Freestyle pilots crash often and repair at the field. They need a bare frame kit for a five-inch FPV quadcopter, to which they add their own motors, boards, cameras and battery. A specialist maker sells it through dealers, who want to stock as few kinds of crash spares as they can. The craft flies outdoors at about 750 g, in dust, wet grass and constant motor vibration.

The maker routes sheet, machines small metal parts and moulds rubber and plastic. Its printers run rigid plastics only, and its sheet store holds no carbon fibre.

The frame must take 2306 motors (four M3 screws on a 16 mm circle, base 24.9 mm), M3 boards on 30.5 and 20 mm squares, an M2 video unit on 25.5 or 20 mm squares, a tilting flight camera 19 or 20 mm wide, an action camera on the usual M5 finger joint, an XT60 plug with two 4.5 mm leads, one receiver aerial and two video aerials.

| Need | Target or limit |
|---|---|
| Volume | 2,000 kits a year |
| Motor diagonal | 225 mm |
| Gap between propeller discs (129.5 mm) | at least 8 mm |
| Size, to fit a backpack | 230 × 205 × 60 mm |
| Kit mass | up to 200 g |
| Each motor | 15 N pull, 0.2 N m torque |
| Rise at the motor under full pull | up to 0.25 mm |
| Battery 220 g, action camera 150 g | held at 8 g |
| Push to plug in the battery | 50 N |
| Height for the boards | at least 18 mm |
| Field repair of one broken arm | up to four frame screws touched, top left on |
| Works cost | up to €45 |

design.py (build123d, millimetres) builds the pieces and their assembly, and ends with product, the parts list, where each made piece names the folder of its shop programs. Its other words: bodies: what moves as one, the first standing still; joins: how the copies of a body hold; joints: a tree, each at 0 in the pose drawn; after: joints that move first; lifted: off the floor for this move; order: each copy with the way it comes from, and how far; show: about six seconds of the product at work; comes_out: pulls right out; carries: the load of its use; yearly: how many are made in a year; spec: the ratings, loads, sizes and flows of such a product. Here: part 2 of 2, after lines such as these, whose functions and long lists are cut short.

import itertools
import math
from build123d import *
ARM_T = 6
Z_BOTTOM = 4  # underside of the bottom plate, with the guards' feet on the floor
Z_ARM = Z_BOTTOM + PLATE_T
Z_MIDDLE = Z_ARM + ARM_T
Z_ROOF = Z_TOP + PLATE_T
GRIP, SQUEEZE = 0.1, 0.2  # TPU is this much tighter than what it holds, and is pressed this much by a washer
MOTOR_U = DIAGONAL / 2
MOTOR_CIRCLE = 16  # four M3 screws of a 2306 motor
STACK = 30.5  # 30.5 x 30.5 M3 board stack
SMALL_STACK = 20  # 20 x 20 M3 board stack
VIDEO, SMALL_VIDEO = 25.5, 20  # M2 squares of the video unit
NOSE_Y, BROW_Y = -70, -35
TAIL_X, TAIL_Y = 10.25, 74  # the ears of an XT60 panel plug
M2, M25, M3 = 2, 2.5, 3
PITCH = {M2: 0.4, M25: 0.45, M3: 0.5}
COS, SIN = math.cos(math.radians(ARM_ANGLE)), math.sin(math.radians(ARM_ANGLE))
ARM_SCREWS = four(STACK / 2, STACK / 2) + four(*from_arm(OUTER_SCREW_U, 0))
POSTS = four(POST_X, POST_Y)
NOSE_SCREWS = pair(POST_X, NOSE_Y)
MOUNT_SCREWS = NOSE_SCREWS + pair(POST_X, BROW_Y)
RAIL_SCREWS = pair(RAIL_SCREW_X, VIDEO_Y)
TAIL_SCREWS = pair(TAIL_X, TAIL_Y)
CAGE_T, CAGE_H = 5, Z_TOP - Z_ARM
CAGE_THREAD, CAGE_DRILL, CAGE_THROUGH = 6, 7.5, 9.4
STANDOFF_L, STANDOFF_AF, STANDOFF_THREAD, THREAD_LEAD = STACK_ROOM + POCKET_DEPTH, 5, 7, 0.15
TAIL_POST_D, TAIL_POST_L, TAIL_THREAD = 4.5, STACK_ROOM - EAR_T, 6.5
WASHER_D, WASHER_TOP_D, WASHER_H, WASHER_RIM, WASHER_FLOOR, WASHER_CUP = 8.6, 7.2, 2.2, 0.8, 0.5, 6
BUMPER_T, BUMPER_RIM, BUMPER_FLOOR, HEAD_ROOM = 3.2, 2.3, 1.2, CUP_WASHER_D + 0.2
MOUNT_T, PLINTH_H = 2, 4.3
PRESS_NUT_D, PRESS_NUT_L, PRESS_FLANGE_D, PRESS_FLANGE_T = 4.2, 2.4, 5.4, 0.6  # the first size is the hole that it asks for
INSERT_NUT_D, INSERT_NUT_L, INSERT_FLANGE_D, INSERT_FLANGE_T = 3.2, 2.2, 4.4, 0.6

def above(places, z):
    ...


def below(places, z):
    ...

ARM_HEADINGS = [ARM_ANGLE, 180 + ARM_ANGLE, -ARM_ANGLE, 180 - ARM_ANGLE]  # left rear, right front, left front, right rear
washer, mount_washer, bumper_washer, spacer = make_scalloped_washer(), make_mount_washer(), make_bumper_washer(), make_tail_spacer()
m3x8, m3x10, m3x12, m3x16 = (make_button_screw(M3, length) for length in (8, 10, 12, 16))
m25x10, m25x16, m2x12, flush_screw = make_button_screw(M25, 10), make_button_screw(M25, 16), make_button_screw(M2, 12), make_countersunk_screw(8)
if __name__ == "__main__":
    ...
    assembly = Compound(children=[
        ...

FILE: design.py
        *[place * m3x12 for place in below(ARM_SCREWS[4:], Z_BOTTOM - WASHER_FLOOR)],  # Outer arm screw
        *[place * m3x16 for place in below(POSTS, Z_BOTTOM)],  # Standoff screw
        *[place * m25x16 for place in below(TAIL_SCREWS, Z_BOTTOM)],  # Tail screw
        *[place * m2x12 for place in below(RAIL_SCREWS, Z_BOTTOM)],  # Rail screw
        *[place * bumper_washer for place in below(NOSE_SCREWS, Z_BOTTOM)],  # Bumper washer
        *[place * m3x8 for place in below(NOSE_SCREWS, Z_BOTTOM - BUMPER_FLOOR + SQUEEZE - WASHER_FLOOR)],  # Bumper screw
        *[place * flush_screw for place in above(POSTS, Z_ROOF)],  # Top screw
        *[place * m25x10 for place in above(TAIL_SCREWS, Z_ROOF)],  # Plug screw
        *[place * mount_washer for place in above(MOUNT_SCREWS, Z_ROOF)],  # Mount washer
        *[place * m3x10 for place in above(MOUNT_SCREWS, Z_ROOF + MOUNT_T - SQUEEZE + WASHER_FLOOR)],  # Mount screw
    ])


def thread(d, start, end, male=False):
    return {"male": male, "d": d, "pitch": PITCH[d], "from": start, "to": end}


def made(name, material, finish, **more):
    return {name: {"folder": name.lower().replace(" ", "_"), "material": material, "finish": finish, **more}}


def cage_threads(side):
    z = side * CAGE_T / 2
    return [thread(M3, [y, CAGE_H, z], [y, CAGE_H - CAGE_THREAD, z]) for y in (NOSE_Y, BROW_Y)] + [thread(M3, [NOSE_Y, 0, z], [NOSE_Y, CAGE_THREAD, z])]


def end_threads(d, length, depth):
    return [thread(d, [0, 0, 0], [0, 0, depth]), thread(d, [0, 0, length], [0, 0, length - depth])]


def copies(name, count):
    return [f"{name}-{k + 1}" for k in range(count)]


def down(names, travel=25):
    return {"put": names, "from": [0, 0, 1], "travel": travel}


def up(names, travel=25):
    return {"put": names, "from": [0, 0, -1], "travel": travel}


def inward(names, heading, travel=25):
    return {"put": names, "from": [math.cos(math.radians(heading)), math.sin(math.radians(heading)), 0], "travel": travel}


GUARDS = copies("Arm guard", 2) + copies("Mirrored arm guard", 2)
UNSCREWED, SLACKENED, ARM_PULL = 20 * 360, 360, 40
THRUST, MANOEUVRE_G = 15, 8  # newtons from one 2306 motor; what four of them do to a craft of 750 g
PLUG_PUSH = 50  # newtons to plug the battery in
FLYING_SHEET = "T700 carbon fibre laminate"  # arms and plates are sized for it and must be flown in it: at 55 GPa and 600 MPa an arm has 85 N/mm, rings at 230 Hz and bears 680 N
SHEET = "phenolic laminate"
SOFT = "TPU"
ALLOY, WASHER_ALLOY = "aluminium 7075-T6", "aluminium 6061-T6"
CARBON, BLACK, ANODISED, STEEL = "#38383b plastic", "#2e2e30 plastic", "#1d1d20 anodised", "nickel"
XT60 = "XT60 male panel plug with two plain ears 20.5 apart, 500 V 30 A"  # its solder cups are bare: the builder adds the leads

product = {
    "name": "5-inch FPV quadcopter frame kit",
    "yearly": 2000,
    "pieces": {
        **made("Bottom plate", SHEET, CARBON), **made("Middle plate", SHEET, CARBON), **made("Top plate", SHEET, CARBON),
        **made("Arm", SHEET, CARBON), **made("Keystone", SHEET, CARBON), **made("Side plate", SHEET, CARBON),
        **made("Left cage plate", ALLOY, ANODISED, threads=cage_threads(1)),
        **made("Right cage plate", ALLOY, ANODISED, threads=cage_threads(-1)),
        **made("Stack standoff", ALLOY, ANODISED, threads=end_threads(M3, STANDOFF_L, STANDOFF_THREAD)),
        **made("Tail standoff", ALLOY, ANODISED, threads=end_threads(M25, TAIL_POST_L, TAIL_THREAD)),
        **made("Scalloped washer", WASHER_ALLOY, "#8a8a8e anodised"),
        **made("Mount washer", WASHER_ALLOY, "#c8c8cc anodised"), **made("Bumper washer", WASHER_ALLOY, ANODISED),
        **made("Left camera insert", "silicone", "#cdb81e plastic"), **made("Right camera insert", "silicone", "#cdb81e plastic"),
        **made("Centre badge", "silicone", CARBON),
        **made("Arm guard", SOFT, BLACK), **made("Mirrored arm guard", SOFT, BLACK), **made("Front bumper", SOFT, BLACK),
        **made("Action camera mount", SOFT, BLACK), **made("Video unit rail", SOFT, BLACK),
        **made("Receiver antenna holder", SOFT, BLACK), **made("Video antenna mount", SOFT, BLACK),
        **made("Wire cover", "PC", "clear"),
        **made("Battery pad", "rubber", "#a19da2 plastic"),
        "Plug housing": {"bought": XT60, "material": "PA6", "finish": "black plastic", "grams": 1.6},
        "Plug pin": {"bought": XT60, "material": "brass", "finish": "gold", "grams": 1.1},
        "Press nut": {"bought": "knurled press nut M3 for laminate", "material": "stainless steel", "finish": STEEL, "grams": 0.2, "threads": [thread(M3, [0, 0, PRESS_FLANGE_T], [0, 0, -PRESS_NUT_L])]},
        "Insert nut": {"bought": "knurled press-in nut M2 x 3.2 with flange", "material": "brass", "finish": STEEL, "grams": 0.15, "threads": [thread(M2, [0, 0, INSERT_FLANGE_T], [0, 0, -INSERT_NUT_L])]},
        "Tail spacer": {"bought": "aluminium round spacer M3 x 6, plain, outside 6", "material": "aluminium", "finish": "plain aluminium", "grams": 0.33},
        "Inner arm screw": {"bought": "ISO7380 M3x12", "finish": "blackened steel"},  # each arm's second screw, which the builder changes for a long one when the boards go on
        "Outer arm screw": {"bought": "ISO7380 M3x12", "finish": STEEL},
        "Standoff screw": {"bought": "ISO7380 M3x16", "finish": STEEL},
        "Tail screw": {"bought": "ISO7380 M2.5x16", "finish": STEEL},
        "Rail screw": {"bought": "button head socket screw M2x12", "material": "steel", "finish": STEEL, "grams": 0.33, "threads": [thread(M2, [0, 0, 0], [0, 0, -12], True)]},
        "Bumper screw": {"bought": "ISO7380 M3x8", "finish": STEEL},
        "Top screw": {"bought": "countersunk socket screw DIN 7991 M3x8", "material": "steel", "finish": STEEL, "grams": 0.55, "threads": [thread(M3, [0, 0, -1.7], [0, 0, -8], True)]},
        "Plug screw": {"bought": "ISO7380 M2.5x10", "finish": STEEL},
        "Mount screw": {"bought": "ISO7380 M3x10", "finish": STEEL},
    },
    "bodies": {
        "frame": ["Bottom plate-1"],
        "left front arm": ["Arm-3", "Mirrored arm guard-1", "Wire cover-3"],
        "inner screw": ["Inner arm screw-3", "Scalloped washer-3"],
        "outer screw": ["Outer arm screw-3", "Scalloped washer-7"],
        "standoff screw": ["Standoff screw-3"],
    },
    "joins": [
        *[[nut, "Middle plate-1", "press"] for nut in copies("Press nut", 8) + copies("Insert nut", 2)],
        *[[f"{side} camera insert-1", f"{side} cage plate-1", "press"] for side in ("Left", "Right")],
        *[[washer, "Action camera mount-1", "press"] for washer in copies("Mount washer", 4)],
        *[[washer, "Front bumper-1", "press"] for washer in copies("Bumper washer", 2)],
        *[[spacer, "Receiver antenna holder-1", "press"] for spacer in copies("Tail spacer", 2)],
        *[[post, "Video antenna mount-1", "press"] for post in copies("Tail standoff", 2)],
        *[[guard, arm, "snap"] for guard, arm in zip(GUARDS, copies("Arm", 4))],
        *[[cover, arm, "glue"] for cover, arm in zip(copies("Wire cover", 4), copies("Arm", 4))],  # double-sided tape
        ["Battery pad-1", "Top plate-1", "glue"],  # its self-adhesive back
    ],
    # The kit has no drives: the rotors and the tilting cameras are the builder's, and only their seats are drawn.
    # An arm is changed alone: two screws out and the standoff's screw slackened, and it slides off the keystone.
    "joints": [
        *[{"name": name, "type": "screw", "on": "frame", "moves": name, "at": [*place, Z_BOTTOM], "axis": [0, 0, -1], "pitch": PITCH[M3], "range": [0, UNSCREWED], "comes_out": True, "lifted": True}
          for name, place in (("inner screw", ARM_SCREWS[2]), ("outer screw", ARM_SCREWS[6]), ("standoff screw", POSTS[2]))],
        {"name": "arm change", "type": "slide", "on": "frame", "moves": "left front arm", "at": [*ARM_SCREWS[6], Z_ARM + ARM_T / 2], "axis": [COS, -SIN, 0], "range": [0, ARM_PULL],
         "comes_out": True, "lifted": True, "after": {"inner screw": UNSCREWED, "outer screw": UNSCREWED, "standoff screw": SLACKENED}},
    ],
    # The M3 screws clamp only metal and laminate, at 0.6 N m, and the tail screws at 0.3; the plug's screws and the M2 screws just nip nylon and TPU.
    # The decks are joined at the tail first. Each arm then slides in between them onto its spoke of the keystone, and is screwed at once.
    # An arm screw stands on the driver head down, with its washer on it.
    "order": [
        {"group": "middle deck", "steps": [{"put": ["Middle plate-1"]}, down(copies("Press nut", 8)), down(copies("Insert nut", 2))]},
        *[{"group": f"{side} cage", "steps": [{"put": [f"{side} cage plate-1"]}, {"put": [f"{side} camera insert-1"], "from": [way, 0, 0], "travel": 10}]} for side, way in (("Left", -1), ("Right", 1))],
        {"group": "holder", "steps": [{"put": ["Receiver antenna holder-1"]}, down(copies("Tail spacer", 2))]},
        {"group": "tail", "steps": [{"put": ["Video antenna mount-1"]}, down(copies("Tail standoff", 2))]},
        {"group": "bumper", "steps": [{"put": ["Front bumper-1"]}, up(copies("Bumper washer", 2))]},
        {"group": "mount", "steps": [{"put": ["Action camera mount-1"]}, down(copies("Mount washer", 4))]},
        *[{"group": f"arm screw {k + 1}", "steps": [{"put": [screw]}, down([f"Scalloped washer-{k + 1}"])]} for k, screw in enumerate(copies("Inner arm screw", 4) + copies("Outer arm screw", 4))],
        {"put": ["Bottom plate-1"]},
        down(["Centre badge-1"]),
        down(["Keystone-1"]),
        down(copies("Video unit rail", 2)),
        down(["@holder"]),
        down(["@middle deck"]),
        up(copies("Rail screw", 2)),
        down(["@tail"]),
        up(copies("Tail screw", 2)),
        *[step for arm, heading, screw in zip(copies("Arm", 4), ARM_HEADINGS, (1, 4, 3, 2))
          for step in (inward([arm], heading, ARM_PULL), up([f"@arm screw {screw}"]), up([f"@arm screw {screw + 4}"]))],
        down(copies("Stack standoff", 4)),
        up(copies("Standoff screw", 4)),
        down(copies("Side plate", 2)),
        down(["@Left cage"], 40),
        down(["@Right cage"], 40),
        up(["@bumper"]),
        up(copies("Bumper screw", 2)),
        down(["Plug housing-1", *copies("Plug pin", 2)]),
        down(["Top plate-1"]),
        down(copies("Top screw", 4) + copies("Plug screw", 2)),
        down(["@mount"]),
        down(copies("Mount screw", 4)),
        down(["Battery pad-1"]),
        down(copies("Wire cover", 4)),
        *[inward([guard], heading) for guard, heading in zip(GUARDS, ARM_HEADINGS)],
    ],
    "show": [
        {"move": {"inner screw": UNSCREWED, "outer screw": UNSCREWED, "standoff screw": SLACKENED}, "seconds": 1.5},
        {"move": {"arm change": ARM_PULL}, "seconds": 1.5},
        {"move": {"arm change": 0}, "seconds": 1.5},
        {"move": {"inner screw": 0, "outer screw": 0, "standoff screw": 0}, "seconds": 1.5},
    ],
    "carries": [{"on": ["Battery pad-1"], "newtons": 2.2 * MANOEUVRE_G}, {"on": ["Action camera mount-1"], "newtons": 1.5 * MANOEUVRE_G}],
    "spec": {
        "grams": 178.6,
        "size": [205, 178, None],  # over the guards; the antenna tubes stand 6 further aft
        "mates": [["Arm-1", f"PCD {MOTOR_CIRCLE}"], ["Middle plate-1", f"holes {STACK}"], ["Middle plate-1", f"holes {SMALL_STACK}"], ["Middle plate-1", f"holes {VIDEO}"]],
        "loads": [{"on": arm, "newtons": THRUST, "way": [0, 0, 1], "at": [MOTOR_U * math.cos(math.radians(heading)), MOTOR_U * math.sin(math.radians(heading)), Z_MIDDLE]}
                  for arm, heading in zip(copies("Arm", 4), ARM_HEADINGS)] + [{"on": "Plug housing-1", "newtons": PLUG_PUSH, "way": [0, 0, -1], "at": [0, TAIL_Y, Z_ROOF]}],
    },
}
